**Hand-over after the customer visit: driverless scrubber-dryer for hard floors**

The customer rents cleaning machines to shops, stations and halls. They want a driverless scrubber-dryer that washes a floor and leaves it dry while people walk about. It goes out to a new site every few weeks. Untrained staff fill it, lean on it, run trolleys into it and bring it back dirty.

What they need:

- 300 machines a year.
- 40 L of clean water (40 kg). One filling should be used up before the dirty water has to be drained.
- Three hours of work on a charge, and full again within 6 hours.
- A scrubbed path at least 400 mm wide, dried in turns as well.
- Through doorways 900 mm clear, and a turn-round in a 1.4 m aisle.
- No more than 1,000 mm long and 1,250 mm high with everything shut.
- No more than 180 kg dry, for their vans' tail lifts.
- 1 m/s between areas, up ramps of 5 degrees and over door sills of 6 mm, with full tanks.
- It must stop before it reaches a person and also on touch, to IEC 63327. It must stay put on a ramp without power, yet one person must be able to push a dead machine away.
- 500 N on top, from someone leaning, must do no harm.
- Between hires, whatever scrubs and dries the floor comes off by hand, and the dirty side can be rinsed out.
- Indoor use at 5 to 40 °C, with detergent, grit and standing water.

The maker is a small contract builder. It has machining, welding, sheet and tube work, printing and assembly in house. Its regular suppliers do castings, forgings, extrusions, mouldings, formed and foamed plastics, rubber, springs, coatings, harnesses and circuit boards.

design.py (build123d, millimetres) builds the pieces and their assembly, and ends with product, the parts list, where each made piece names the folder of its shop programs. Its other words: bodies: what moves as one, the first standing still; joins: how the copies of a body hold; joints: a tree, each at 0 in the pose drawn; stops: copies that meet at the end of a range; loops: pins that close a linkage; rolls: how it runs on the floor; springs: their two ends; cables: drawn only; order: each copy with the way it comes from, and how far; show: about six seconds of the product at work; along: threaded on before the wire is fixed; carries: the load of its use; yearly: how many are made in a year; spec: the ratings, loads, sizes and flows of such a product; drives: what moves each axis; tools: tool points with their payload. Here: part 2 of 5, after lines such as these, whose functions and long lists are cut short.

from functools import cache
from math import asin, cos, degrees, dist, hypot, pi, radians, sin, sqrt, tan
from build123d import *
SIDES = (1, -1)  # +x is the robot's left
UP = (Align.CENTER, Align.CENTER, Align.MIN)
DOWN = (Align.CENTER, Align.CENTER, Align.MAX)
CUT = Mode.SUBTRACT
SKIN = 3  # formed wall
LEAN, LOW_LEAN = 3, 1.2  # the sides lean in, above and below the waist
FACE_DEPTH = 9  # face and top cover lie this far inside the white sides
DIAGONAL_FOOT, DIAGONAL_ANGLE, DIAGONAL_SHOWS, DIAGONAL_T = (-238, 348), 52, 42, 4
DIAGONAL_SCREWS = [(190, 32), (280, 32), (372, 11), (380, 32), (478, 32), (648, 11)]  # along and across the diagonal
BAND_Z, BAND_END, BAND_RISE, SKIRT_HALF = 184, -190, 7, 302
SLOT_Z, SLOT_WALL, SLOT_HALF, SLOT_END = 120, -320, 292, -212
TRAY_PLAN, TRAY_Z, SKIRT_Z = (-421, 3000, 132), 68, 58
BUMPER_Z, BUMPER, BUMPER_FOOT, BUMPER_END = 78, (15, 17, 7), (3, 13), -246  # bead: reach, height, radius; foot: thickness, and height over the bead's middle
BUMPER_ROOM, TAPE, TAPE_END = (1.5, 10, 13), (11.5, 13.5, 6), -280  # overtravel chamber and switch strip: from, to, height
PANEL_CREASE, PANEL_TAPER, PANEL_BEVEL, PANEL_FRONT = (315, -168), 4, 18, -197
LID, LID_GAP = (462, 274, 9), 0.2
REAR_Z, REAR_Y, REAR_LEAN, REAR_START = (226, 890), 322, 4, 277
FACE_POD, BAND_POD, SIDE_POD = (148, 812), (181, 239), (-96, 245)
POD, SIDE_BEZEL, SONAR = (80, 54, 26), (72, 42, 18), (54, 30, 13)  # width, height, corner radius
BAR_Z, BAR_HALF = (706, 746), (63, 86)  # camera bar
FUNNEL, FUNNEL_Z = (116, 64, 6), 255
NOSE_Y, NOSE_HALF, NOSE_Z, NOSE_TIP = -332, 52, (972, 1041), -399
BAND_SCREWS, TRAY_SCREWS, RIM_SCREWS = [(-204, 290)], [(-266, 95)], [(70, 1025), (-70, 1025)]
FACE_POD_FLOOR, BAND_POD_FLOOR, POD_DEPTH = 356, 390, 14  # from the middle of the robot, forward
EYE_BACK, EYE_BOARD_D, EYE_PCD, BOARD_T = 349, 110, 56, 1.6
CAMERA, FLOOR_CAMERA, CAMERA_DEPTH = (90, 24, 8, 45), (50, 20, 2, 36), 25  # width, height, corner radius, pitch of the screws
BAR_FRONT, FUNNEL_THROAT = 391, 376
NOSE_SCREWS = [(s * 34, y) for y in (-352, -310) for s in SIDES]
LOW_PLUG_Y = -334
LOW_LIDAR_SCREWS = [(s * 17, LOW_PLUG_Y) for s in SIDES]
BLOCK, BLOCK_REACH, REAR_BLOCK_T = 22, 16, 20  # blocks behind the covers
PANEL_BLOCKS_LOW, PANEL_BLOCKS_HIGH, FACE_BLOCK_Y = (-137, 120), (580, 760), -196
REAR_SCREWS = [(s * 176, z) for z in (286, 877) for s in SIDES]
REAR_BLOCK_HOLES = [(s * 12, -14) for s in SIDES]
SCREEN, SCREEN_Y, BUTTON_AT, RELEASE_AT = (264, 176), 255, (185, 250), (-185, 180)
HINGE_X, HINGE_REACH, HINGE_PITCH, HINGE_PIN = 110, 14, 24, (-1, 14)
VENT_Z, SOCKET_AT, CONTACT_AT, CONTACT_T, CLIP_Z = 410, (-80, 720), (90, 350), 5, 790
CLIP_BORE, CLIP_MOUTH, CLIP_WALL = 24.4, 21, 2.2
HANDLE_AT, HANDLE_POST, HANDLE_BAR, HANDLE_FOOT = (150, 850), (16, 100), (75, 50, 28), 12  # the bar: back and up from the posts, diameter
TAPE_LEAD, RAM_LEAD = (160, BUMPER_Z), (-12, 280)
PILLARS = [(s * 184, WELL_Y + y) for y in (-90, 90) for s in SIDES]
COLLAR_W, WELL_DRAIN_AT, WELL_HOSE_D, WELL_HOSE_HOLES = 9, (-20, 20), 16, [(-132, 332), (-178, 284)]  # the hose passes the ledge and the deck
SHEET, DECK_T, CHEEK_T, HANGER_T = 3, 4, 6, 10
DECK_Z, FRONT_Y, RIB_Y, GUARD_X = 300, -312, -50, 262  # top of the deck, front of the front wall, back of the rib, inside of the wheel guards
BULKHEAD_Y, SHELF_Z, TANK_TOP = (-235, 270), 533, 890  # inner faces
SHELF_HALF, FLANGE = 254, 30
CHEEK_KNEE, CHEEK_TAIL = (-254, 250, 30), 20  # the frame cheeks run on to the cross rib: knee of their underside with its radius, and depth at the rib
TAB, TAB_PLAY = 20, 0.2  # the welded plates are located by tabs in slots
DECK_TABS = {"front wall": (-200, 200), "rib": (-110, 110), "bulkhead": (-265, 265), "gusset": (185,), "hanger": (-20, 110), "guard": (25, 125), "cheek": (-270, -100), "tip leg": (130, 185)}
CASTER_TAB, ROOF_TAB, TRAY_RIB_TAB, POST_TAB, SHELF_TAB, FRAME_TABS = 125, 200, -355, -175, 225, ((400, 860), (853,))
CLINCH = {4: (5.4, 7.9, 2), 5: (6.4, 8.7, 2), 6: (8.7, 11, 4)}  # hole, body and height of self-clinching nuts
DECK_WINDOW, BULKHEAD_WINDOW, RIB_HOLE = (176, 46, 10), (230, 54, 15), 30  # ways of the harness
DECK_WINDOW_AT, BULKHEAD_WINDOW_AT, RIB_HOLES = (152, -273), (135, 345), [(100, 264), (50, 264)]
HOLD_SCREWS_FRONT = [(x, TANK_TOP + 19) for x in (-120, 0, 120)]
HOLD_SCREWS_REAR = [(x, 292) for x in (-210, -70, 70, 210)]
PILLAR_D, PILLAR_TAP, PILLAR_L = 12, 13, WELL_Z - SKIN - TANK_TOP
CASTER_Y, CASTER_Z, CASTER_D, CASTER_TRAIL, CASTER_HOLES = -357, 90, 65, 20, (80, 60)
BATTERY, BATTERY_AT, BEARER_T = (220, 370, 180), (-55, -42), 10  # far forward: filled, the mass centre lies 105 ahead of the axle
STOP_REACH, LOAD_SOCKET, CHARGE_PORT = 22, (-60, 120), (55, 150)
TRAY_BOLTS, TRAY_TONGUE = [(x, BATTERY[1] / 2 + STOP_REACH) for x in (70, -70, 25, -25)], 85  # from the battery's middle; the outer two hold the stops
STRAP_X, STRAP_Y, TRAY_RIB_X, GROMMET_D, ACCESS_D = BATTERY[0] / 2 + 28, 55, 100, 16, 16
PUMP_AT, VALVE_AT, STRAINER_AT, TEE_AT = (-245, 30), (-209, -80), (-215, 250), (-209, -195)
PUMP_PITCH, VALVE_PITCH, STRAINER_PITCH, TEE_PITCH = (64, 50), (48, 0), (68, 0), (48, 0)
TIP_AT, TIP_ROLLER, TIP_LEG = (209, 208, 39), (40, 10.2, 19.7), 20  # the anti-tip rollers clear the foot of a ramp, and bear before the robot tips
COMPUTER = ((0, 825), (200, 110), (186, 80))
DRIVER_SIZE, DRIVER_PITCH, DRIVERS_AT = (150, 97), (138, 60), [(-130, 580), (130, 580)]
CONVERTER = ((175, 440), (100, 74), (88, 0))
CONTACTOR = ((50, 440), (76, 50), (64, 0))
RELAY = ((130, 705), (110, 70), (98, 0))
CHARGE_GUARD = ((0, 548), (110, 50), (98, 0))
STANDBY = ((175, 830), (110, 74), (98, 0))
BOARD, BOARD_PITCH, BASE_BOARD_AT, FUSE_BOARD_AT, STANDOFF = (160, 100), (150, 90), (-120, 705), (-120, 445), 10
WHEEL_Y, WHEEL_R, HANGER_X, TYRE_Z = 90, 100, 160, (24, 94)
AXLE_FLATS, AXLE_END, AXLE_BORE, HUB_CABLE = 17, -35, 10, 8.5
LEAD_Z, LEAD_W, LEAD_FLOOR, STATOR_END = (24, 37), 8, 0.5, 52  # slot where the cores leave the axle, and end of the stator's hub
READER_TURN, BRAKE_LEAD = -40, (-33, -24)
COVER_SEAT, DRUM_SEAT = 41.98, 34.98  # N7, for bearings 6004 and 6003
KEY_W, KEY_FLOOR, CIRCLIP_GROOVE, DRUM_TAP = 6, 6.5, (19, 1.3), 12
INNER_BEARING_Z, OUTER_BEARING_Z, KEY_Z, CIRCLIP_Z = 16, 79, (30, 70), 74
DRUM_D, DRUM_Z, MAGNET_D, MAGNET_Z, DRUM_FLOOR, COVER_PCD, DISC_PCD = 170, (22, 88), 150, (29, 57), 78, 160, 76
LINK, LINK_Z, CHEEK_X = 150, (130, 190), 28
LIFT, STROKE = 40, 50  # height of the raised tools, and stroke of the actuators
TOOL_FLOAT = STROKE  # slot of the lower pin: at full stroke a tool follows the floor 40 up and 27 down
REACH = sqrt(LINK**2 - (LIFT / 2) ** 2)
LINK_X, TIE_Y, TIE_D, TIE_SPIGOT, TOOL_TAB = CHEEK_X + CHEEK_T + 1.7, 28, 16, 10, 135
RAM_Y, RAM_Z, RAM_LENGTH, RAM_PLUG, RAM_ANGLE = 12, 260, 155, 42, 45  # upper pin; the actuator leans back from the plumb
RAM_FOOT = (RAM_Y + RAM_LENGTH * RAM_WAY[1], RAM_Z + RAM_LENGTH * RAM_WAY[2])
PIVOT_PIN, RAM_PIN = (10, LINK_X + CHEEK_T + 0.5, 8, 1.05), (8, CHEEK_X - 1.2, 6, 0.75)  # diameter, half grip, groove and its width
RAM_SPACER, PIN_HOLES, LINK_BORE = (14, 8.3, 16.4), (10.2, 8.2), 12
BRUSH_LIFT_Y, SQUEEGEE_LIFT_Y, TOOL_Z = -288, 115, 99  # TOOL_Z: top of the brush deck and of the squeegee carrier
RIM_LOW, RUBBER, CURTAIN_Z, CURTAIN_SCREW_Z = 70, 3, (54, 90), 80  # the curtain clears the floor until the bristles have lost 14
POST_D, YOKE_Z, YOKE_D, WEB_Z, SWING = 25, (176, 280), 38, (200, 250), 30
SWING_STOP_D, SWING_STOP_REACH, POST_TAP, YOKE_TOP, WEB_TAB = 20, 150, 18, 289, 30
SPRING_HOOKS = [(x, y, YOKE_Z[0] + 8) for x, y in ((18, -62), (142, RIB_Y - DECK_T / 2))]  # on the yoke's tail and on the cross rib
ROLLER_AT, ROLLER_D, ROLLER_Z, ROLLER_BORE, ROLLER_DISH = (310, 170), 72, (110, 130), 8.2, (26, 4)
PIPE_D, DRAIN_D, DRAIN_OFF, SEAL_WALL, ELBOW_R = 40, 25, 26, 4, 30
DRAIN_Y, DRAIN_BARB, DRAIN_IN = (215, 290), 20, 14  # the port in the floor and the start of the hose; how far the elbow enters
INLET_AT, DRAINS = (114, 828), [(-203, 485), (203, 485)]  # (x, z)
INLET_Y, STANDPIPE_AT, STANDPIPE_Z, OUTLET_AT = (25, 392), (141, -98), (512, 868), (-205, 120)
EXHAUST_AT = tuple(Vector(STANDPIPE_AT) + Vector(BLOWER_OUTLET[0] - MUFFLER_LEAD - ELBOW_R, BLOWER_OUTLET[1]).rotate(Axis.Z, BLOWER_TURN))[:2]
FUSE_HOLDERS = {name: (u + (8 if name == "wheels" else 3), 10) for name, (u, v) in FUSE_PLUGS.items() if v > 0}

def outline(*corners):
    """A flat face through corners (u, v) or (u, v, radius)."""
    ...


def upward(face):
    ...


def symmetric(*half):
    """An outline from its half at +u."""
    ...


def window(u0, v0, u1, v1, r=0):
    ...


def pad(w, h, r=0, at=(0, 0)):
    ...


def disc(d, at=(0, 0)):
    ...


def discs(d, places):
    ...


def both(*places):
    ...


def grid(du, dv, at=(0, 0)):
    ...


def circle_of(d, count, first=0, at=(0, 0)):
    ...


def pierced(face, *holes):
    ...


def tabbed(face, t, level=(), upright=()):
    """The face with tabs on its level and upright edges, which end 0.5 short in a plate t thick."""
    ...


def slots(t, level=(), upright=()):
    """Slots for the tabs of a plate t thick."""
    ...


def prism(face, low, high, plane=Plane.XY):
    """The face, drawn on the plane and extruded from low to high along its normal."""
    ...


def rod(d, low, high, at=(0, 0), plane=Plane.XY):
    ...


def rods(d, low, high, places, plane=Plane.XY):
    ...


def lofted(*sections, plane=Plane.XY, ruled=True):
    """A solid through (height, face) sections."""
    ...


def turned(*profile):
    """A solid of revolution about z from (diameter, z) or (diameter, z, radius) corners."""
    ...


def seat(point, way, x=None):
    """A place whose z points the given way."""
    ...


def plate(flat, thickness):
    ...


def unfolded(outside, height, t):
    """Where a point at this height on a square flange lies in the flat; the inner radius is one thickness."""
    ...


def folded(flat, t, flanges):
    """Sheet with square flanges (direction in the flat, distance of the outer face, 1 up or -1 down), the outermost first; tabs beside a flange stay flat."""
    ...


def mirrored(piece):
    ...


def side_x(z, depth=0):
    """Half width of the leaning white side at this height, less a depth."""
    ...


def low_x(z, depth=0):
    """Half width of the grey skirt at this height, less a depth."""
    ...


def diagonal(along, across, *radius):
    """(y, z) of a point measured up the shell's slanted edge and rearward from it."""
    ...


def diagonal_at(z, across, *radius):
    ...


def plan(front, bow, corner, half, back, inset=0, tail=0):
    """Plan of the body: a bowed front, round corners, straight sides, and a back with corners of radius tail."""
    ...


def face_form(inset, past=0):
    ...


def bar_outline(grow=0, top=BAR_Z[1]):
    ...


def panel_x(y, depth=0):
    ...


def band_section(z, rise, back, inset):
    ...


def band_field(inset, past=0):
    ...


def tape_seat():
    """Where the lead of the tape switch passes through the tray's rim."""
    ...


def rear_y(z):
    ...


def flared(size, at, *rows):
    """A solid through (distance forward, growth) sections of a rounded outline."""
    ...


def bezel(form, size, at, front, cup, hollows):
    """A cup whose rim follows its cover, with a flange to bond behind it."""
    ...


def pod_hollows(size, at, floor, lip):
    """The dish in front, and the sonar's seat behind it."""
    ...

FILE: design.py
def pod_bezel(form, size, at, floor, lip):
    cup = flared(SONAR, at, (floor - POD_DEPTH, 2.2), (floor, 2.5)).fuse(flared(size, at, (floor - 2.5, 1.5 - lip), (floor + 5, min(6.3 - lip, -1)), (floor + 40, min(7.8 - lip, -0.8))))
    return bezel(form, size, at, floor + 12, cup, pod_hollows(size, at, floor, lip))


def panel_field(inset):
    return prism(pad(200, 200), -60, -inset, Plane.XZ)


def pods():
    """Cover, outline, place, floor and lip of each kind of sonar pod."""
    return {"face": (face_form, POD, FACE_POD, FACE_POD_FLOOR, 9), "band": (band_field, POD, BAND_POD, BAND_POD_FLOOR, 9), "side": (panel_field, SIDE_BEZEL, (0, 0), -SKIN, 5)}


@cache
def make_left_face_pod():
    return pod_bezel(*pods()["face"])


@cache
def make_right_face_pod():
    return mirrored(make_left_face_pod())


@cache
def make_left_band_pod():
    return pod_bezel(*pods()["band"])


@cache
def make_right_band_pod():
    return mirrored(make_left_band_pod())


@cache
def make_side_pod():
    return pod_bezel(*pods()["side"])


@cache
def make_sonar():
    w, h, r = SONAR
    front = POD_DEPTH + 4
    with BuildPart() as sonar:
        extrude(pad(w, h, r), amount=front)
        fillet(sonar.edges().group_by(Axis.Z)[-1], 2)
        add([prism(pad(w + 8, h + 7, r + 3), -3, 0), rod(8, -9, -3)])
        add([Pos(u, 0) * turned((0, front - 1), (13, front - 1), (13, front - 3), (16, front - 3), (19, front), (0, front)) for u in (-12, 12)], mode=CUT)
    return sonar.part


def camera_room(size, front, z):
    """Pocket, plug hole and screw holes for a camera whose front lies this far forward."""
    back = front - CAMERA_DEPTH
    return [flared(size, (0, z), (back, 0.2), (front, 0.6)), rod(14, back - 5, back + 1, (0, z), Plane.XZ), *rods(3.4, back - 5, back + 1, both((size[3] / 2, z)), Plane.XZ)]


@cache
def make_camera_bezel():
    z = sum(BAR_Z) / 2
    with BuildPart() as bar:
        add(prism(bar_outline(), 375, BAR_FRONT + 2, Plane.XZ) - face_form(0))
        add(prism(pad(103, 31, 6, (0, z)), BAR_FRONT - CAMERA_DEPTH - 2.5, BAR_FRONT, Plane.XZ))
        add([prism(bar_outline(-3, BAR_Z[1] - 3), BAR_FRONT - 0.5, 400, Plane.XZ)], mode=CUT)
        add(camera_room(CAMERA, BAR_FRONT, z), mode=CUT)
    return bar.part


def funnel_cone(grow, back=0):
    (w, h, r, _), at = FLOOR_CAMERA, (0, FUNNEL_Z)
    return lofted((FUNNEL_THROAT - back, pad(w + 2 * grow, h + 2 * grow, r + grow, at)), (414 - back, pad(FUNNEL[0] - 5 + 2 * grow, FUNNEL[1] - 6 + 2 * grow, 3 + grow, at)), plane=Plane.XZ)


def funnel_hollows():
    return [funnel_cone(0.6), *camera_room(FLOOR_CAMERA, FUNNEL_THROAT, FUNNEL_Z)]


@cache
def make_funnel():
    at = (0, FUNNEL_Z)
    cup = funnel_cone(2.9, 1).fuse(flared(FLOOR_CAMERA, at, (FUNNEL_THROAT - CAMERA_DEPTH - 2.5, 2.4), (FUNNEL_THROAT - 1, 2.9))) & band_field(SKIN + 0.5)
    return bezel(band_field, FUNNEL, at, 410, cup, funnel_hollows())


def camera(w, h, r, pitch):
    with BuildPart() as part:
        extrude(pad(w, h, r), amount=-CAMERA_DEPTH)
        add([Pos(u, 0) * turned((0, -0.6), (6, -0.6), (6, -1.5), (10, -1.5), (11, 0), (0, 0)) for u in (-15, 15)], mode=CUT)
        add(rods(3, -CAMERA_DEPTH, 7 - CAMERA_DEPTH, both((pitch / 2, 0))) + [prism(pad(9, 4.4, 1.5), -CAMERA_DEPTH, 1 - CAMERA_DEPTH)], mode=CUT)
    return part.part


@cache
def make_camera():
    return camera(*CAMERA)


@cache
def make_floor_camera():
    return camera(*FLOOR_CAMERA)


def along_rim(section, end):
    """A section (outward, up) swept round the tray's rim, from this y on one side to the other."""
    half = low_x(BUMPER_Z)
    rim = plan(*TRAY_PLAN, SKIRT_HALF, end, SKIRT_HALF - half)
    path = Pos(0, 0, BUMPER_Z) * Wire([edge for edge in rim.edges() if edge.center().Y < end - 0.1])
    return Solid.sweep(Pos(half, end, BUMPER_Z) * Plane.XZ.location * Rot(0, 0, LOW_LEAN) * section, path)


def tape_strip():
    back, front, height = TAPE
    return along_rim(window(back, -height / 2, front, height / 2), TAPE_END)


@cache
def make_bumper():
    """Hollow safety edge: the switch strip lies right behind the nose, and the chamber behind it folds once the strip has closed."""
    (reach, height, r), (foot, top), (back, front, room) = BUMPER, BUMPER_FOOT, BUMPER_ROOM
    with BuildPart() as bumper:
        add(along_rim(outline((0, -height / 2), (reach, -height / 2, r), (reach, height / 2, r), (foot, height / 2), (foot, top, 2), (0, top)), BUMPER_END))
        add([prism(outline((s * (SKIRT_HALF + 4), BUMPER_END + 1), (s * 320, TAPE_END), (s * 320, BUMPER_END + 1)), 60, 100) for s in SIDES], mode=CUT)  # end caps
        add([along_rim(window(back, -room / 2, front, room / 2, 2), TAPE_END), tape_strip()], mode=CUT)
        add(tape_seat() * rod(4.5, -1, TAPE[0] + 1), mode=CUT)
    return bumper.part


@cache
def make_tape_switch():
    with BuildPart() as tape:
        add(tape_strip())
    return tape.part


@cache
def make_panel_block():
    """Its slanted face is bonded to a side panel; a screw enters from below or from the rear."""
    rise = BLOCK / 2 * tan(radians(PANEL_TAPER))
    with BuildPart() as block:
        extrude(outline((rise, -BLOCK / 2), (-rise, BLOCK / 2), (-BLOCK_REACH - 8, BLOCK / 2), (-BLOCK_REACH - 8, -BLOCK / 2)), amount=BLOCK / 2, both=True)
        add([rod(3.3, -BLOCK, BLOCK, (-BLOCK_REACH, 0), plane) for plane in (Plane.XY, Plane.XZ)], mode=CUT)
    return block.part


@cache
def make_face_block():
    with BuildPart() as block:
        add(prism(outline((0, 0), (-BLOCK * tan(radians(LEAN)), BLOCK), (-6, BLOCK), (-6, 7, 1.5), (-BLOCK, 7), (-BLOCK, 0)), -20, 20, Plane.XZ))
        add(rods(4.5, 0, 8, grid(0, 22, (-14, 0))), mode=CUT)
    return block.part


def rear_pilot():
    return Pos(0, SKIN) * Rot(-90 - REAR_LEAN, 0, 0)


@cache
def make_rear_block():
    half = REAR_BLOCK_T / 2
    rise = half * tan(radians(REAR_LEAN))
    with BuildPart() as block:
        add(prism(outline((-rise, -half), (rise, half), (-BLOCK, half), (-BLOCK, -half)), -20, 20, Plane.YZ))
        add(rods(4.5, -BLOCK, BLOCK, REAR_BLOCK_HOLES) + [rear_pilot() * rod(3.3, -18, 0)], mode=CUT)
    return block.part


@cache
def make_screen():
    with BuildPart() as screen:
        extrude(pad(*SCREEN, 10), amount=4)
        chamfer(screen.edges().group_by(Axis.Z)[-1], 1.5)
        add(prism(pad(222, 130, 2), 3.4, 4), mode=CUT)
        add([prism(pad(236, 132, 6), -20, 0), prism(pad(30, 12, 2, (0, -50)), -28, -20)])
    return screen.part


def panel_switch(head):
    """The front part of a 22 mm panel switch."""
    with BuildPart() as switch:
        add([turned((0, -13), (22, -13), (22, 0), (29.5, 0), (29.5, 11, 1.2), (0, 11)), *head])
    return switch.part


@cache
def make_stop_button():
    return panel_switch([turned((0, 11), (18, 11), (18, 20), (40, 20, 1.5), (40, 39, 9), (0, 39))])


@cache
def make_key_switch():
    return panel_switch([rod(18, 11, 16), prism(outline((-4, 16), (4, 16), (11, 26, 3), (11, 38, 5), (-11, 38, 5), (-11, 26, 3)), -1.2, 1.2, Plane.YZ)])


@cache
def make_release_switch():
    return panel_switch([rod(22, 11, 14), prism(pad(7, 26, 3), 14, 27)])


@cache
def make_switch_contacts():
    with BuildPart() as contacts:
        add([rod(29, -13, -SKIN), prism(pad(29.5, 29.5, 2), -19, -13), *[prism(pad(9.7, 38, 0, (u, 0)), -47, -19) for u in (-5, 5)]])
        add(rod(22, -13, 0), mode=CUT)
    return contacts.part


@cache
def make_charge_socket():
    with BuildPart() as socket:
        add(turned((0, -26), (18, -26), (18, -16), (24, -16), (24, 0), (38, 0), (38, 3), (33, 3), (33, 12, 2), (0, 12)))
        add(prism(pad(10, 12, 2, (0, -19)), 8, 11))  # tab of the rubber cap
    return socket.part


@cache
def make_dock_contact():
    return plate(dock_contact_flat(), CONTACT_T)


def dock_contact_flat():
    return pierced(pad(56, 26, 5), *discs(5, [(0, 0), *both((15, 0))]))


@cache
def make_contact_post():
    """Screwed tight against the dock contact through a wide hole, so that no plastic lies in the current's joints."""
    with BuildPart() as post:
        extrude(hexagon(10), amount=STANDOFF)
        Cylinder(2.5, CONTACT_T, align=DOWN)
        add(rod(5, 1.5, STANDOFF), mode=CUT)
    return post.part


@cache
def make_contact_lug():
    with BuildPart() as lug:
        extrude(pierced(outline((5, -5, 4.9), (5, 9), (-5, 9), (-5, -5, 4.9)), disc(5.3)), amount=1)
        add(rod(6, -18, -8, (0, 3), Plane.XZ))
    return lug.part


@cache
def make_hose_clip():
    """Two springy arms with flared lips, which hold the hose with about 20 N."""
    lip = DRAIN_OFF + sqrt(CLIP_BORE**2 - CLIP_MOUTH**2) / 2
    with BuildSketch() as section:
        add([disc(CLIP_BORE + 2 * CLIP_WALL, (0, DRAIN_OFF)) & window(-20, 0, 20, lip), window(-7, 0, 7, DRAIN_OFF)])
        add([outline(*[(s * (CLIP_MOUTH / 2 + u), lip + v) for u, v in ((0, -1), (2.5, -1), (2.5, 1), (5.5, 6), (3.5, 7.2), (0, 1.5))]) for s in SIDES])
        add(disc(CLIP_BORE, (0, DRAIN_OFF)), mode=CUT)
    with BuildPart() as clip:
        add(prism(section.sketch.face(), -8, 8, Plane.XZ))
        add(rod(3.3, 0, 11.5), mode=CUT)
    return clip.part


@cache
def make_handle():
    """A tube between two cranked feet; the origin lies between the posts' ends."""
    (back, up, d), x = HANDLE_BAR, HANDLE_AT[0]
    side = outline((0, -12), (HANDLE_FOOT, -12, 3), (HANDLE_FOOT, 9, 2), (back + 18, up - 16, 14), (back + 18, up + 18, 16), (back - 12, up + 18, 16), (0, 22))
    with BuildPart() as handle:
        add([prism(side, s * x - 11, s * x + 11, Plane.YZ) for s in SIDES] + [prism(pierced(disc(d, (back, up)), disc(d - 4, (back, up))), -x, x, Plane.YZ)])
        add(rods(8.6, -HANDLE_FOOT, 0, both((x, 0)), Plane.XZ), mode=CUT)
    return handle.part


def collar_flat(k):
    """Bonded to the well's floor; its bore is stretched over a tank's neck."""
    return pierced(neck_plan(k, COLLAR_W), neck_plan(k, -1))


@cache
def make_filler_collar():
    return plate(collar_flat(0), RUBBER)


@cache
def make_recovery_collar():
    return plate(collar_flat(1), RUBBER)


@cache
def make_well_drain():
    with BuildPart() as drain:
        add([turned((0, -38), (26, -38, 4), (26, -7), (32, -7), (32, -SKIN), (0, -SKIN)), rod(WELL_HOSE_D, -40, 0, (0, -27), Plane.XZ)])
        add(turned((0, -34), (16, -34), (16, -17), (20, -17), (20, 0), (0, 0)).fuse(rod(13, -40, 0, (0, -27), Plane.XZ)), mode=CUT)
    return drain.part


@cache
def make_drain_flange():
    with BuildPart() as flange:
        add(turned((0, -13), (20, -13), (20, 0), (32, 0), (30, 1.2), (0, 1.2)))
        add(prism(hexagon(14), -13, 2), mode=CUT)
    return flange.part


def nut_plate_flat():
    return pierced(pad(HINGE_PITCH + 24, 20, 4), *discs(4, both((HINGE_PITCH / 2, 0))))


@cache
def make_nut_plate():
    return plate(nut_plate_flat(), DECK_T)


@cache
def make_hinge_base():
    v, z = HINGE_PIN
    with BuildPart() as leaf:
        add(prism(pierced(window(-20, -22, 20, v + 3, 3), *discs(4.5, both((HINGE_PITCH / 2, -HINGE_REACH)))), 0, 3))
        add([prism(outline((v - 4, 1), (v + 4, 1), (v + 4, z + 4, 4), (v - 4, z + 4, 4)), a, b, Plane.YZ) for a, b in ((-20, -10.2), (10.2, 20))])
        add(rod(4, -12, 12, HINGE_PIN, Plane.YZ))
    return leaf.part


@cache
def make_hinge_leaf():
    with BuildPart() as leaf:
        add(prism(pierced(symmetric((10, 0), (10, 8), (20, 12), (20, 36, 3)), *discs(4.5, both((HINGE_PITCH / 2, 2 * HINGE_REACH)))), LID[2], LID[2] + 3))
        add(rod(9, -10, 10, HINGE_PIN, Plane.YZ))
        add(rod(4, -12, 12, HINGE_PIN, Plane.YZ), mode=CUT)
    return leaf.part


# ---------------------------------------------------------------- frame


def block_x(y):
    """Half width at which a screw enters a side panel's block."""
    return panel_x(y, SKIN) - BLOCK_REACH


def rear_block_places():
    return [Pos(x, rear_y(z) - SKIN / cos(radians(REAR_LEAN)), z) for x, z in REAR_SCREWS]


def rear_block_screws(first):
    return [(at.position.X + u, at.position.Y + v) for at in rear_block_places()[first:first + 2] for u, v in REAR_BLOCK_HOLES]


def water_screws():
    return grid(*PUMP_PITCH, PUMP_AT) + grid(*VALVE_PITCH, VALVE_AT) + grid(*TEE_PITCH, TEE_AT)


def strainer_screws():
    return grid(*STRAINER_PITCH, STRAINER_AT)


def tray_screws():
    return [(BATTERY_AT[0] + x, BATTERY_AT[1] + y) for x, y in TRAY_BOLTS]


def strap_screws():
    return grid(2 * STRAP_X, 30, (BATTERY_AT[0], STRAP_Y))


def stop_spots():
    """Where the stop pins meet the yoke's cheeks at the end of the swing."""
    spot = Vector(CHEEK_X + CHEEK_T + SWING_STOP_D / 2, SWING_STOP_REACH).rotate(Axis.Z, -SWING)
    return both((spot.X, spot.Y))


def hung(face, name):
    """A plate under the deck, with its tabs."""
    return tabbed(face, DECK_T, [(u, DECK_Z - DECK_T) for u in DECK_TABS[name]])


def deck_slots():
    crosswise = {"front wall": (FRONT_Y, DECK_T), "rib": (RIB_Y - DECK_T, DECK_T), "bulkhead": (BULKHEAD_Y[0] - SHEET, SHEET), "gusset": (WHEEL_Y - DECK_T / 2, DECK_T)}
    lengthwise = {"hanger": (HANGER_X - HANGER_T, HANGER_T), "guard": (GUARD_X, SHEET), "cheek": (CHEEK_X, CHEEK_T), "tip leg": (TIP_AT[0], HANGER_T)}
    found = [slot for name, (y, t) in crosswise.items() for slot in slots(t, both((DECK_TABS[name][-1], y + t / 2)))]
    return found + [slot for name, (x, t) in lengthwise.items() for slot in slots(t, upright=both(*[(x + t / 2, y) for y in DECK_TABS[name]]))]


def deck_flat():
    post = low_x(DECK_Z, SKIN + DECK_T) - 0.02
    shape = symmetric((274, FRONT_Y, 5), (post, -262), (post, -148), (panel_x(-148, 6), -148, 3), (panel_x(150, 6), 150, 3), (GUARD_X, 150), (GUARD_X, 274), (200, 318, 20))
    holes = [*[pad(*DECK_WINDOW, at) for at in both(DECK_WINDOW_AT)], disc(POST_D + 0.3), disc(56, EXHAUST_AT), pad(46, 18, 9, STRAINER_AT), disc(WELL_HOSE_D + 6, WELL_HOSE_HOLES[1])]
    holes += discs(4.5, both(*[(block_x(y), y) for y in PANEL_BLOCKS_LOW])) + discs(4, water_screws() + strainer_screws() + rear_block_screws(0))
    holes += discs(CLINCH[6][0], strap_screws()) + discs(6.6, tray_screws()) + discs(ACCESS_D, blower_studs()) + discs(SWING_STOP_D + TAB_PLAY, stop_spots())
    return pierced(tabbed(shape, DECK_T, upright=both((post, POST_TAB))), *holes, *deck_slots())


@cache
def make_deck():
    return plate(deck_flat(), DECK_T)


def post_plate_flat():
    """Doubles the deck round the swing post, and reaches over the cross rib."""
    return pierced(window(-70, RIB_Y - 12, 70, 26, 10), disc(8.6))


@cache
def make_post_plate():
    return plate(post_plate_flat(), CHEEK_T)


def front_wall_flat():
    shape = hung(symmetric((70, CASTER_Z - 2, 10), (70, 52, 5), (274, 52, 5), (274, DECK_Z - DECK_T)), "front wall")
    return pierced(shape, *[window(s * 70, 205, s * 240, 270, 15) for s in SIDES], *discs(GROMMET_D, (TAPE_LEAD, RAM_LEAD)),
                   *slots(CHEEK_T, both((CASTER_TAB, CASTER_Z + CHEEK_T / 2))), *slots(SHEET, both((ROOF_TAB, BAND_Z + SHEET / 2))))


@cache
def make_front_wall():
    return plate(front_wall_flat(), DECK_T)


def cross_rib_flat():
    """Its two horns take the centring springs."""
    x, _, z = SPRING_HOOKS[1]
    shape = symmetric((x + 8, 236, 8), (x + 8, z + 8, 2), (x - 7, z + 8, 4), (x - 7, z - 8, 4), (x + 28, z - 8, 10), (190, 236, 20), (285, 276), (285, DECK_Z - DECK_T))
    return pierced(hung(shape, "rib"), *discs(RIB_HOLE, both(*RIB_HOLES)), *discs(5.5, both((x, z))))


@cache
def make_cross_rib():
    return plate(cross_rib_flat(), DECK_T)


def hanger_flat():
    top = DECK_Z - DECK_T
    shape = outline((RIB_Y, top), (RIB_Y, 238), (WHEEL_Y - 34, WHEEL_R - 24, 10), (WHEEL_Y + 34, WHEEL_R - 24, 10), (WHEEL_Y + 44, top))
    dropout = pad(AXLE_FLATS + 0.3, 60, 0, (WHEEL_Y, WHEEL_R - 15)) & (disc(20.3, (WHEEL_Y, WHEEL_R - 0.15)) + pad(40, 40, 0, (WHEEL_Y, WHEEL_R - 20)))
    return pierced(hung(shape, "hanger"), dropout)


@cache
def make_hanger():
    return plate(hanger_flat(), HANGER_T)


def gusset_flat():
    return hung(outline((HANGER_X, 212), (GUARD_X, 240), (GUARD_X, DECK_Z - DECK_T), (HANGER_X, DECK_Z - DECK_T)), "gusset")


@cache
def make_gusset():
    return plate(gusset_flat(), DECK_T)


def tip_leg_flat():
    (_, y, z), half, front, top = TIP_AT, TIP_LEG / 2, WHEEL_Y + DECK_T / 2, DECK_Z - DECK_T
    shape = outline((front, top), (front, 262), (y - half, 190, 40), (y - half, z - 12, half - 1), (y + half, z - 12, half - 1), (y + half, top))
    return pierced(hung(shape, "tip leg"), disc(8, (y, z)), disc(44, (176, 254)))


@cache
def make_tip_leg():
    return plate(tip_leg_flat(), HANGER_T)


@cache
def make_tip_roller():
    return ring(*TIP_ROLLER)


def wheel_guard_flat():
    """The notch lets the raised squeegee's guard roller swing through."""
    top, end, notch = DECK_Z - DECK_T, BULKHEAD_Y[1] + SHEET, ROLLER_Z[1] + 14
    return hung(outline((-12, SKIRT_Z, 5), (140, SKIRT_Z, 20), (164, 87, 10), (164, notch - 6, 8), (212, notch, 10), (238, 176), (end, REAR_Z[0], 20), (end, 450), (235, 450, 10),
                        (150.3, 335, 10), (150.3, top), (-12, top)), "guard")


@cache
def make_wheel_guard():
    return plate(wheel_guard_flat(), SHEET)


def side_post_flat():
    shape = outline((-282, 55, 3), (-186, 55, 3), (-150, 200, 20), (-150, 320, 5), (-250, 320, 5), (-250, BAND_Z + 3, 3), (SLOT_END + 1, BAND_Z + 3, 3), (SLOT_END + 1, 108, 3), (-282, 108, 3))
    return pierced(shape, *discs(4, BAND_SCREWS + TRAY_SCREWS), *slots(DECK_T + 0.4, [(POST_TAB, DECK_Z - DECK_T / 2 + 0.2)]))


@cache
def make_side_post():
    return plate(side_post_flat(), DECK_T)


def caster_plate_flat():
    shape = tabbed(symmetric((130, -404, 20), (150, FRONT_Y)), DECK_T, both((CASTER_TAB, FRONT_Y)))
    return pierced(shape, *discs(8.6, grid(*CASTER_HOLES, (0, CASTER_Y))), *slots(DECK_T, upright=both((TRAY_RIB_X + DECK_T / 2, TRAY_RIB_TAB))))


@cache
def make_caster_plate():
    return plate(caster_plate_flat(), CHEEK_T)


def tray_rib_flat():
    low = CASTER_Z + CHEEK_T
    return tabbed(outline((-398, low), (FRONT_Y, low), (FRONT_Y, SLOT_Z - SKIN), (-398, SLOT_Z - SKIN, 6)), CHEEK_T, [(TRAY_RIB_TAB, low)])


@cache
def make_tray_rib():
    return plate(tray_rib_flat(), DECK_T)


def slot_roof_flat():
    shape = band_section(BAND_Z + SHEET, 0, -200, SKIN + 1)[1] & window(-300, -450, 300, FRONT_Y)
    return pierced(tabbed(upward(shape.face()), DECK_T, both((ROOF_TAB, FRONT_Y))), *discs(4.5, LOW_LIDAR_SCREWS), disc(14, (0, LOW_PLUG_Y)))


@cache
def make_slot_roof():
    return plate(slot_roof_flat(), SHEET)


def unit_screws():
    return [p for at, _, pitch in (COMPUTER, CONVERTER, CONTACTOR, RELAY, STANDBY) for p in grid(*pitch, at)] + [p for at in DRIVERS_AT for p in grid(*DRIVER_PITCH, at)]


def guard_screws():
    return grid(*CHARGE_GUARD[2], CHARGE_GUARD[0])


def board_screws():
    return [p for at in (BASE_BOARD_AT, FUSE_BOARD_AT) for p in board_holes(at)]


def board_holes(at=(0, 0)):
    return grid(*BOARD_PITCH, at) + grid(0, BOARD_PITCH[1], at)


def frame_x(z):
    """Inside of the leaning side frames."""
    return side_x(z, SKIN + DIAGONAL_T + SHEET)


def bulkhead(face, k):
    """With tabs for the side frames and slots for the shelf."""
    return pierced(tabbed(face, SHEET - 0.5, upright=both(*[(frame_x(z), z) for z in FRAME_TABS[k]])), *slots(SHEET, both((SHELF_TAB, SHELF_Z - SHEET / 2))))


def front_bulkhead_sheet():
    def mast(y):
        return unfolded(NOSE_Z[0], BULKHEAD_Y[0] - y, SHEET)

    shape = symmetric((284, DECK_Z), (284, 330), (frame_x(340), 340), (frame_x(885), 885), (170, 885, 10), (140, 930, 10), (70, 945, 10), (70, mast(-270), 10), (48, mast(-300), 10), (48, mast(-364), 8))
    tongues = [pad(TAB + 1, SHEET + 0.6, 0, (BATTERY_AT[0] + s * TRAY_TONGUE, DECK_Z + BEARER_T + SHEET / 2 + 0.3)) for s in SIDES]
    return pierced(bulkhead(shape, 0), *[pad(*BULKHEAD_WINDOW, at) for at in both(BULKHEAD_WINDOW_AT)], *tongues, *discs(6.2, HOLD_SCREWS_FRONT),
                   *discs(CLINCH[4][0], unit_screws()), *discs(3, board_screws()), *discs(4.5, [(x, mast(y)) for x, y in NOSE_SCREWS]), disc(30, (0, mast(NOSE_Y)))), SHEET, [((0, 1), NOSE_Z[0], 1)]


@cache
def make_front_bulkhead():
    return folded(*front_bulkhead_sheet())


def rear_bulkhead_sheet():
    def ledge(y):
        return unfolded(TANK_TOP, y - BULKHEAD_Y[1], SHEET)

    x = block_x(BULKHEAD_Y[1] - BLOCK / 2)
    ears = [p for z in PANEL_BLOCKS_HIGH for p in ((GUARD_X, z - 20, 4), (x + 7, z - 12, 4), (x + 7, z + 12, 4), (GUARD_X, z + 20, 4))]
    shape = symmetric((222, 501, 6), (222, DECK_Z), (GUARD_X, DECK_Z), *ears, (GUARD_X, 822), (frame_x(830), 830), (frame_x(876), 876), (236, 876, 3), (236, ledge(320), 10), (196, ledge(359), 10))
    holes = [window(-120, 570, 50, 840, 25), window(80, 620, 220, 790, 25), disc(PIPE_D + 8, INLET_AT), *discs(4.5, both(*[(x, z) for z in PANEL_BLOCKS_HIGH]))]
    holes += discs(CLINCH[5][0], [(u, ledge(y)) for u, y in HOLD_SCREWS_REAR]) + discs(CLINCH[4][0], [(u, ledge(y)) for u, y in rear_block_screws(2)] + guard_screws())
    holes += discs(WELL_HOSE_D + 6, [(u, ledge(y)) for u, y in WELL_HOSE_HOLES[:1]])
    return pierced(bulkhead(shape, 1), *holes, *discs(HANDLE_POST[0] + TAB_PLAY, both(HANDLE_AT))), SHEET, [((0, 1), TANK_TOP, -1)]


@cache
def make_rear_bulkhead():
    return folded(*rear_bulkhead_sheet())


def side_frame_flat():
    front, end = BULKHEAD_Y[0] - SHEET, BULKHEAD_Y[1] + SHEET
    shape = outline((front, 340), diagonal_at(340, 40, 5), diagonal_at(832, 40, 10), (end, 832), (end, 884), (front, 884))
    notches = [pad(2 * SHEET + TAB_PLAY, TAB + 0.6, 0, (y, z / cos(radians(LEAN)) + 0.4)) for y, heights in zip((front, end), FRAME_TABS) for z in heights]
    return pierced(shape, *notches, outline((-203, 849, 15), (-203, 430, 15), diagonal_at(849, -22, 15)), *discs(3, [diagonal(*at) for at in DIAGONAL_SCREWS]))


@cache
def make_side_frame():
    return plate(side_frame_flat(), SHEET)

def shelf_sheet():
    front, rear = BULKHEAD_Y
    a, b = front + 8, rear - 8
    wing, inner, outer = unfolded(SHELF_HALF, FLANGE, SHEET), SHELF_TAB - TAB / 2, SHELF_TAB + TAB / 2

    def end(face, root, tip):
        return [(inner - 5, unfolded(face, FLANGE, SHEET), 3), (inner - 5, root), (inner, root), (inner, tip), (outer, tip), (outer, root)]

    shape = symmetric(*end(front, a, front - SHEET + 0.5), (wing, a, 3), (wing, b, 3), *end(rear, b, rear + SHEET - 0.5)[::-1])
    holes = discs(5, blower_studs()) + discs(48, [(x, DRAIN_Y[0]) for x, _ in DRAINS]) + [disc(66, STANDPIPE_AT), disc(44, OUTLET_AT)]
    holes += discs(ACCESS_D, [at for at in [(0, 0), *water_screws(), *strap_screws(), *tray_screws()] if abs(at[0]) < SHELF_HALF - ACCESS_D])  # for the driver
    return pierced(shape, *holes), SHEET, [((0, -1), -front, -1), ((0, 1), rear, -1), ((1, 0), SHELF_HALF, 1), ((-1, 0), SHELF_HALF, 1)]


@cache
def make_shelf():
    return folded(*shelf_sheet())


def face_block_x():
    return side_x(TANK_TOP + SHEET, FACE_DEPTH) - SKIN


def face_block_screws():
    return both(*grid(0, 22, (face_block_x() - 14, FACE_BLOCK_Y)))


def hold_down_sheet():
    front = BULKHEAD_Y[0]
    shape = symmetric((138, unfolded(front, FLANGE, SHEET), 3), (138, front + 9), (257, front + 9, 5), (257, -160, 10), (228, -130, 10), (228, 304, 8))
    holes = [neck_plan(k, 1.5) for k in (0, 1)] + [window(s * 30, 75, s * 190, 205, 20) for s in SIDES] + discs(PILLAR_D + TAB_PLAY, PILLARS)
    holes += discs(CLINCH[5][0], [(x, unfolded(front, z - TANK_TOP, SHEET)) for x, z in HOLD_SCREWS_FRONT]) + discs(6.2, HOLD_SCREWS_REAR) + discs(CLINCH[4][0], face_block_screws())
    return pierced(shape, *holes), SHEET, [((0, -1), -front, 1)]


@cache
def make_hold_down():
    return folded(*hold_down_sheet())


@cache
def make_pillar():
    with BuildPart() as pillar:
        Cylinder(PILLAR_D / 2, PILLAR_L, align=UP)
        add(rod(5, PILLAR_L - PILLAR_TAP, PILLAR_L), mode=CUT)
        add(rod(4.2, PILLAR_L - PILLAR_TAP - 3, PILLAR_L), mode=CUT)
    return pillar.part


@cache
def make_handle_post():
    d, length = HANDLE_POST
    with BuildPart() as post:
        Cylinder(d / 2, length, align=UP)
        add(rod(8, length - POST_TAP, length), mode=CUT)
        add(rod(6.8, length - POST_TAP - 4, length), mode=CUT)
    return post.part


def handle_web_flat():
    """Braces a handle post against the ledge above it."""
    return window(BULKHEAD_Y[1] + 32, HANDLE_AT[1] + HANDLE_POST[0] / 2, BULKHEAD_Y[1] + 66, TANK_TOP - SHEET)


@cache
def make_handle_web():
    return plate(handle_web_flat(), DECK_T)


def battery_bearer_flat():
    return pierced(pad(180, 24, 3, (0, TRAY_BOLTS[0][1])), *discs(6, TRAY_BOLTS))


@cache
def make_battery_bearer():
    return plate(battery_bearer_flat(), BEARER_T)


def battery_tray_sheet():
    """Two tongues rest in the front bulkhead, and the rear end is screwed to the bearer."""
    half, end = BATTERY[0] / 2 + SHEET + 3, BATTERY[1] / 2
    wing, root, tip = unfolded(half, FLANGE, SHEET), 6 - end, BULKHEAD_Y[0] - BATTERY_AT[1] - 8
    inner, outer = TRAY_TONGUE - TAB / 2, TRAY_TONGUE + TAB / 2
    shape = symmetric((inner - 5, unfolded(-end - SHEET, FLANGE, SHEET), 3), (inner - 5, root), (inner, root), (inner, tip, 4), (outer, tip, 4), (outer, root),
                      (wing, root, 3), (wing, end, 3), (half - 10, end), (half - 10, end + 34, 5))
    return pierced(shape, *discs(6.6, TRAY_BOLTS), pad(150, 280, 20)), SHEET, [((0, -1), end + SHEET, 1), *[((s, 0), half, 1) for s in SIDES]]


@cache
def make_battery_tray():
    return folded(*battery_tray_sheet())


def battery_stop_sheet():
    """An angle that is pushed against the battery along its slot."""
    return pierced(window(-25, -12, 25, unfolded(STOP_REACH, FLANGE, SHEET), 4), pad(6.6, 10.6, 3.3)), SHEET, [((0, 1), STOP_REACH, 1)]


@cache
def make_battery_stop():
    return folded(*battery_stop_sheet())


def battery_strap_sheet():
    """A hat under which the battery slides in with 1 to spare; its feet are bent first."""
    t, half, height = 2, BATTERY[0] / 2 + 10, BEARER_T + SHEET + BATTERY[2] + 3
    foot = unfolded(half, height, t)
    hole, end = [unfolded(foot, x - half + t, t) for x in (STRAP_X, STRAP_X + 10)]
    return pierced(pad(2 * end, 54, 4), *discs(6.6, grid(2 * hole, 30))), t, [((s, 0), at, sense) for at, sense in ((foot, 1), (half, -1)) for s in SIDES]


@cache
def make_battery_strap():
    return folded(*battery_strap_sheet())


# ---------------------------------------------------------------- electrics


@cache
def make_battery():
    w, d, h = BATTERY
    with BuildPart() as battery:
        extrude(pad(w, d, 10), amount=h)
        chamfer(battery.edges().filter_by(Plane.XY), 3)
        add(prism(pierced(pad(w + 2, d + 2), pad(w - 2, d - 2, 9)), h - 26, h - 24), mode=CUT)
        add([prism(pad(90, 24, 8, (0, s * 150)), h - 18, h) for s in SIDES], mode=CUT)  # grips
        add([prism(pad(36, 16, 2, at), -d / 2 - 8, -d / 2, Plane.XZ) for at in (LOAD_SOCKET, CHARGE_PORT)])
    return battery.part


def boxed_unit(size, pitch, height, fins, sockets):
    """A housing on a 3 mm foot plate, with cooling fins and sockets (u, v, width, height) on its edges."""
    with BuildPart() as unit:
        extrude(pierced(pad(*size, 3), *discs(4.5, grid(*pitch))), amount=3)
        extrude(pad(pitch[0] - 14, size[1], 3), amount=height)
        if fins:
            add([prism(pad(4, size[1] + 2, 0, ((k - (fins - 1) / 2) * 9, 0)), height - 7, height) for k in range(fins)], mode=CUT)
        add([prism(pad(w, h, 1, (u, v)), 8, 22) for u, v, w, h in sockets])
    return unit.part


@cache
def make_computer():
    return boxed_unit(*COMPUTER[1:], 56, 17, [(u, -56, 16, 10) for u in (-20, 0, 20, 40, 60)] + [(u, 56, 16, 10) for u in (-60, -30, 30, 60)])


@cache
def make_driver():
    return boxed_unit(DRIVER_SIZE, DRIVER_PITCH, 32, 12, [(u, -50, 30, 12) for u in (-40, 0, 40)] + [(u, 50, 20, 10) for u in (-30, 30)])


@cache
def make_converter():
    return boxed_unit(*CONVERTER[1:], 32, 7, [(0, s * 38, 24, 10) for s in SIDES])


@cache
def make_contactor():
    return boxed_unit(*CONTACTOR[1:], 58, 0, [(u, -27, 12, 14) for u in (-14, 14)] + [(0, 26, 12, 10)])


@cache
def make_safety_relay():
    return boxed_unit(*RELAY[1:], 26, 0, [(0, s * 36, 70, 10) for s in SIDES])


@cache
def make_charge_guard():
    return boxed_unit(*CHARGE_GUARD[1:], 30, 8, [(0, s * 26, 70, 10) for s in SIDES])


@cache
def make_standby_pack():
    return boxed_unit(*STANDBY[1:], 40, 0, [(0, s * 38, 60, 10) for s in SIDES])


def board_flat():
    return pierced(pad(*BOARD), *discs(3.2, board_holes()))


@cache
def make_base_board():
    return plate(board_flat(), BOARD_T)


@cache
def make_fuse_board():
    return plate(pierced(board_flat(), *discs(2.4, FUSE_HOLDERS.values())), BOARD_T)  # pegs of the fuse holders


# ---------------------------------------------------------------- drive wheels and caster


def axle_profile():
    """From the collar to the outer end, and from the collar to the threaded end."""
    outer = [(32, 5), (25, 5), (25, INNER_BEARING_Z - 1), (24, INNER_BEARING_Z), (20.01, INNER_BEARING_Z), (20.01, INNER_BEARING_Z + 12), (19.98, INNER_BEARING_Z + 13),
             (19.98, OUTER_BEARING_Z - 0.3), (19.4, OUTER_BEARING_Z), (17.01, OUTER_BEARING_Z), (17.01, OUTER_BEARING_Z + 9.5), (16, OUTER_BEARING_Z + 10)]
    return outer, [(32, 0), (20, 0), (20, 0.5 - HANGER_T), (16, 0.5 - HANGER_T), (16, AXLE_END + 1), (14, AXLE_END)]


def key_outline():
    return window(-KEY_W / 2, KEY_Z[0], KEY_W / 2, KEY_Z[1], KEY_W / 2)


@cache
def make_axle():
    outer, inner = axle_profile()
    with BuildPart() as axle:
        add(turned((0, AXLE_END), *inner[::-1], *outer, (0, outer[-1][1])))
        add([prism(pad(30, 6, 0, (0, s * (AXLE_FLATS / 2 + 3))), -HANGER_T, 0) for s in SIDES], mode=CUT)
        add(prism(key_outline(), KEY_FLOOR, 11, Plane.YZ), mode=CUT)  # keyway, DIN 6885
        add(Pos(0, 0, CIRCLIP_Z) * ring(22, *CIRCLIP_GROOVE), mode=CUT)  # DIN 471
        add(turned((0, AXLE_END), (AXLE_BORE, AXLE_END), (AXLE_BORE, LEAD_Z[1] - 3), (0, LEAD_Z[1] - 1.2)), mode=CUT)  # way of the leads
        add(prism(window(-LEAD_W / 2, LEAD_Z[0], LEAD_W / 2, LEAD_Z[1], LEAD_W / 2), -11, -LEAD_FLOOR, Plane.YZ), mode=CUT)
    return axle.part


def drum_profile():
    """The bore from its mouth, and the outside from the hub."""
    low, high = DRUM_Z
    seat_end = OUTER_BEARING_Z + 10
    bore = [(MAGNET_D + 1, low), (MAGNET_D, low + 0.5), (MAGNET_D, MAGNET_Z[1]), (144, MAGNET_Z[1]), (144, DRUM_FLOOR), (36, DRUM_FLOOR), (DRUM_SEAT, DRUM_FLOOR + 0.5), (DRUM_SEAT, seat_end), (30, seat_end)]
    return bore, [(52, high + 7), (56, high + 5), (56, high), (DRUM_D - 2, high), (DRUM_D, high - 1), (DRUM_D, low)]


@cache
def make_drum():
    bore, outside = drum_profile()
    with BuildPart() as drum:
        add(turned(*bore, (30, bore[-1][1] + 2), (0, bore[-1][1] + 2), (0, outside[0][1]), *outside))
        add(rods(4, DRUM_Z[0], DRUM_Z[0] + DRUM_TAP, circle_of(COVER_PCD, 6)) + rods(4.5, DRUM_FLOOR, DRUM_Z[1], circle_of(DISC_PCD, 3)), mode=CUT)
        add(rods(3.3, DRUM_Z[0], DRUM_Z[0] + DRUM_TAP + 3, circle_of(COVER_PCD, 6)), mode=CUT)
    return drum.part


def hub_cover_profile():
    """The inner side from the hub outward, the outer side likewise, and the bore from the inside."""
    low, high, face = INNER_BEARING_Z, INNER_BEARING_Z + 12, DRUM_Z[0]
    inside = [(56, high), (56, face + 3), (MAGNET_D - 1, face + 3), (MAGNET_D - 0.05, face + 2.5), (MAGNET_D - 0.05, face), (DRUM_D, face), (DRUM_D, low)]
    return inside, [(54, low - 9), (56, low - 8), (56, low), (DRUM_D, low)], [(43, high), (COVER_SEAT, high - 0.5), (COVER_SEAT, low), (40, low), (40, low - 9)]


@cache
def make_hub_cover():
    inside, outside, bore = hub_cover_profile()
    with BuildPart() as cover:
        add(turned(*inside, *outside[-2::-1], *bore[::-1]))
        add(rods(4.5, 0, 30, circle_of(COVER_PCD, 6)), mode=CUT)
    return cover.part


@cache
def make_tyre():
    low, high = TYRE_Z
    with BuildPart() as tyre:
        add(turned((DRUM_D + 0.1, low), (2 * WHEEL_R, low, 7), (2 * WHEEL_R, high, 7), (DRUM_D + 0.1, high)))
    return tyre.part


def keyed_bore(low, high):
    return [rod(20, low, high), prism(window(0, -3, 12.8, 3), low, high)]


@cache
def make_stator():
    low = INNER_BEARING_Z + 12
    with BuildPart() as stator:
        add(turned((0, low), (26, low), (26, low + 1), (36, low + 1), (36, 37), (96, 37), (96, 30), (106, 30), (106, 56), (96, 56), (96, 42), (36, 42), (36, STATOR_END), (0, STATOR_END)))
        with PolarLocations(0, 18):
            add(prism(window(52, -7, 63, 7), 26.5, 59.5).fuse(prism(outline((63, -9), (67, -9), (67.8, 0), (67, 9), (63, 9)), 30, 56)))  # coils and pole shoes
        add(keyed_bore(low, STATOR_END) + [prism(window(-20, -LEAD_W / 2, 0, LEAD_W / 2), low, LEAD_Z[1])], mode=CUT)  # 19 of the key's flank bear 55 MPa at peak torque
        add(rod(8, LEAD_Z[1], STATOR_END, BRAKE_LEAD), mode=CUT)
    return stator.part


@cache
def make_magnet_ring():
    with BuildPart() as magnets:
        add(Pos(0, 0, MAGNET_Z[0]) * ring(MAGNET_D - 0.06, 137, MAGNET_Z[1] - MAGNET_Z[0]))
        with PolarLocations(0, 20):
            add(prism(window(67, -1, 71.5, 1), *MAGNET_Z), mode=CUT)
    return magnets.part


@cache
def make_brake():
    with BuildPart() as brake:
        add(turned((0, STATOR_END), (38, STATOR_END), (38, 46), (90, 46, 2), (90, 61), (126, 61, 1), (126, CIRCLIP_Z - 0.3), (40, CIRCLIP_Z - 0.3), (40, CIRCLIP_Z), (0, CIRCLIP_Z)))
        add(keyed_bore(46, CIRCLIP_Z), mode=CUT)
    return brake.part


@cache
def make_brake_disc():
    with BuildPart() as lining:
        add(prism(pierced(disc(124), disc(56), *discs(4, circle_of(DISC_PCD, 3))), CIRCLIP_Z, DRUM_FLOOR))
    return lining.part


@cache
def make_encoder_reader():
    with BuildPart() as reader:
        add(prism(Rot(0, 0, READER_TURN) * pad(14, 22, 2, (-36, 0)), DRUM_Z[0] + 5.6, LEAD_Z[1]))
    return reader.part


@cache
def make_key():
    with BuildPart() as key:
        add(prism(key_outline(), KEY_FLOOR, KEY_FLOOR + KEY_W, Plane.YZ))
    return key.part


@cache
def make_caster_top():
    with BuildPart() as top:
        add(prism(pierced(pad(100, 80, 8), *discs(8.6, grid(*CASTER_HOLES))), CASTER_Z - 4, CASTER_Z))
        add(turned((0, 68), (20, 68), (20, 70.9), (12, 70.9), (12, 79), (56, 79), (60, CASTER_Z - 4), (0, CASTER_Z - 4)))  # race and king pin
    return top.part


@cache
def make_caster_fork():
    r = CASTER_D / 2
    with BuildPart() as fork:
        add(turned((12.1, 71), (60, 71, 2), (60, 78.95, 2), (12.1, 78.95)))
        add(prism(outline((-29, 72), (-24, 46, 10), (CASTER_TRAIL, r - 14, 10), (CASTER_TRAIL + 16, r, 8), (29, 72), (13, 72), (13, 66), (-13, 66), (-13, 72)), -4, 4, Plane.YZ))
        add(seat((0, CASTER_TRAIL, r), (1, 0, 0)) * turned((0, -29), (15, -29), (15, -27), (10, -27), (10, 27), (15, 27), (15, 29), (0, 29)))
    return fork.part


@cache
def make_caster_wheel():
    with BuildPart() as wheel:
        add(turned((10.1, 4.2), (22, 4.2), (22, 5), (CASTER_D, 5, 7), (CASTER_D, 30, 9), (44, 30), (40, 26.8), (10.1, 26.8)))
    return wheel.part


# ---------------------------------------------------------------- lifts


def fixed_holes(y):
    return [*discs(PIN_HOLES[0], [(y, z) for z in LINK_Z]), disc(PIN_HOLES[1], (y + RAM_Y, RAM_Z))]


def frame_cheek_flat():
    """Carries the brush lift, and braces the front wall with its caster against the cross rib."""
    y, top, front, rear = BRUSH_LIFT_Y, DECK_Z - DECK_T, FRONT_Y + DECK_T, RIB_Y - DECK_T
    shape = outline((front, 112), (y + 16, 112, 15), (y + 16, 215, 25), CHEEK_KNEE, (rear, top - CHEEK_TAIL), (rear, top), (front, top))
    return pierced(hung(shape, "cheek"), *fixed_holes(y))


@cache
def make_frame_cheek():
    return plate(frame_cheek_flat(), CHEEK_T)


def yoke_cheek_flat():
    y, end, low = SQUEEGEE_LIFT_Y, SWING_STOP_REACH + 14, SPRING_HOOKS[0][2] + DECK_T / 2
    shape = outline((-28, low, 8), (40, low, 20), (y - 14, 112, 15), (y + 16, 112, 15), (y + 16, 215, 25), (end, 268, 10), (end, YOKE_TOP, 6), (40, YOKE_TOP, 20), (-28, 268, 8))
    return pierced(shape, *fixed_holes(y), disc(44, (84, 238)), *slots(CHEEK_T, [(WEB_TAB, z + CHEEK_T / 2) for z in WEB_Z]))


@cache
def make_yoke_cheek():
    return plate(yoke_cheek_flat(), CHEEK_T)


def tool_cheek_flat():
    """Stands on the brush deck or the squeegee carrier. The raised tool hangs in the top of the slot; on the floor it floats under its own weight."""
    (y, z), top, r = RAM_FOOT, LINK_Z[1] + LIFT / 2 + 17, RAM_PIN[0] / 2
    shape = outline((y - 16, TOOL_Z), (REACH + 22, TOOL_Z), (REACH + 18, top, 16), (REACH - 17, top, 16), (REACH - 22, z + 26, 15), (y - 16, z + 8, 10))
    slot = Pos(y, z) * Rot(0, 0, RAM_ANGLE - 90) * window(-r, -r - 0.2, TOOL_FLOAT + r, r + 0.2, r + 0.2)
    return pierced(tabbed(shape, DECK_T, [(TOOL_TAB, TOOL_Z)]), *discs(PIN_HOLES[0], [(REACH, z + LIFT / 2) for z in LINK_Z]), slot)


def tool_slots(y):
    return slots(CHEEK_T, upright=both((CHEEK_X + CHEEK_T / 2, y + TOOL_TAB)))


@cache
def make_tool_cheek():
    return plate(tool_cheek_flat(), CHEEK_T)


def link_flat():
    return pierced(window(-12, -12, LINK + 12, 12, 12), *discs(LINK_BORE, [(0, 0), (LINK, 0)]), disc(TIE_SPIGOT + TAB_PLAY, (TIE_Y, 0)))


@cache
def make_link():
    return plate(link_flat(), CHEEK_T)


def link_tie_profile(end):
    """From a spigot's tip to the shoulder that sets the links' spacing."""
    tip = LINK_X + CHEEK_T - 1
    return [(d, end * z) for d, z in ((TIE_SPIGOT - 1, tip), (TIE_SPIGOT, tip - 0.5), (TIE_SPIGOT, LINK_X), (TIE_D, LINK_X))]


@cache
def make_link_tie():
    low, high = link_tie_profile(-1), link_tie_profile(1)
    with BuildPart() as tie:
        add(turned((0, low[0][1]), *low, *high[::-1], (0, high[0][1])))
    return tie.part


def pin_profile(d, grip):
    """A headed pin from its tip to the top of its head."""
    return [(d - 1.6, grip + 4), (d - 0.04, grip + 3.2), (d - 0.04, -grip), (1.5 * d + 1, -grip), (1.5 * d + 1, -grip - 2.5)]


def headed_pin(d, grip, groove, width):
    profile = pin_profile(d, grip)
    with BuildPart() as pin:
        add(turned((0, profile[0][1]), *profile, (0, profile[-1][1])))
        add(Pos(0, 0, grip) * ring(d + 1, groove, width), mode=CUT)  # DIN 6799
    return pin.part


@cache
def make_pivot_pin():
    return headed_pin(*PIVOT_PIN)


def ram_pin_profile(end):
    """The chamfer at one end."""
    tip = CHEEK_X + CHEEK_T + 0.3
    return [(RAM_PIN[0] - 1, end * tip), (RAM_PIN[0], end * (tip - 0.5))]


@cache
def make_ram_pin():
    """Flush with the cheeks, so that the links pass it; its two clips lie inside them."""
    d, grip, groove, width = RAM_PIN
    low, high = ram_pin_profile(-1), ram_pin_profile(1)
    with BuildPart() as pin:
        add(turned((0, low[0][1]), *low, *high[::-1], (0, high[0][1])))
        add([Pos(0, 0, z) * ring(d + 1, groove, width) for z in (grip, -grip - width)], mode=CUT)  # DIN 6799
    return pin.part


@cache
def make_ram_spacer():
    return ring(*RAM_SPACER)
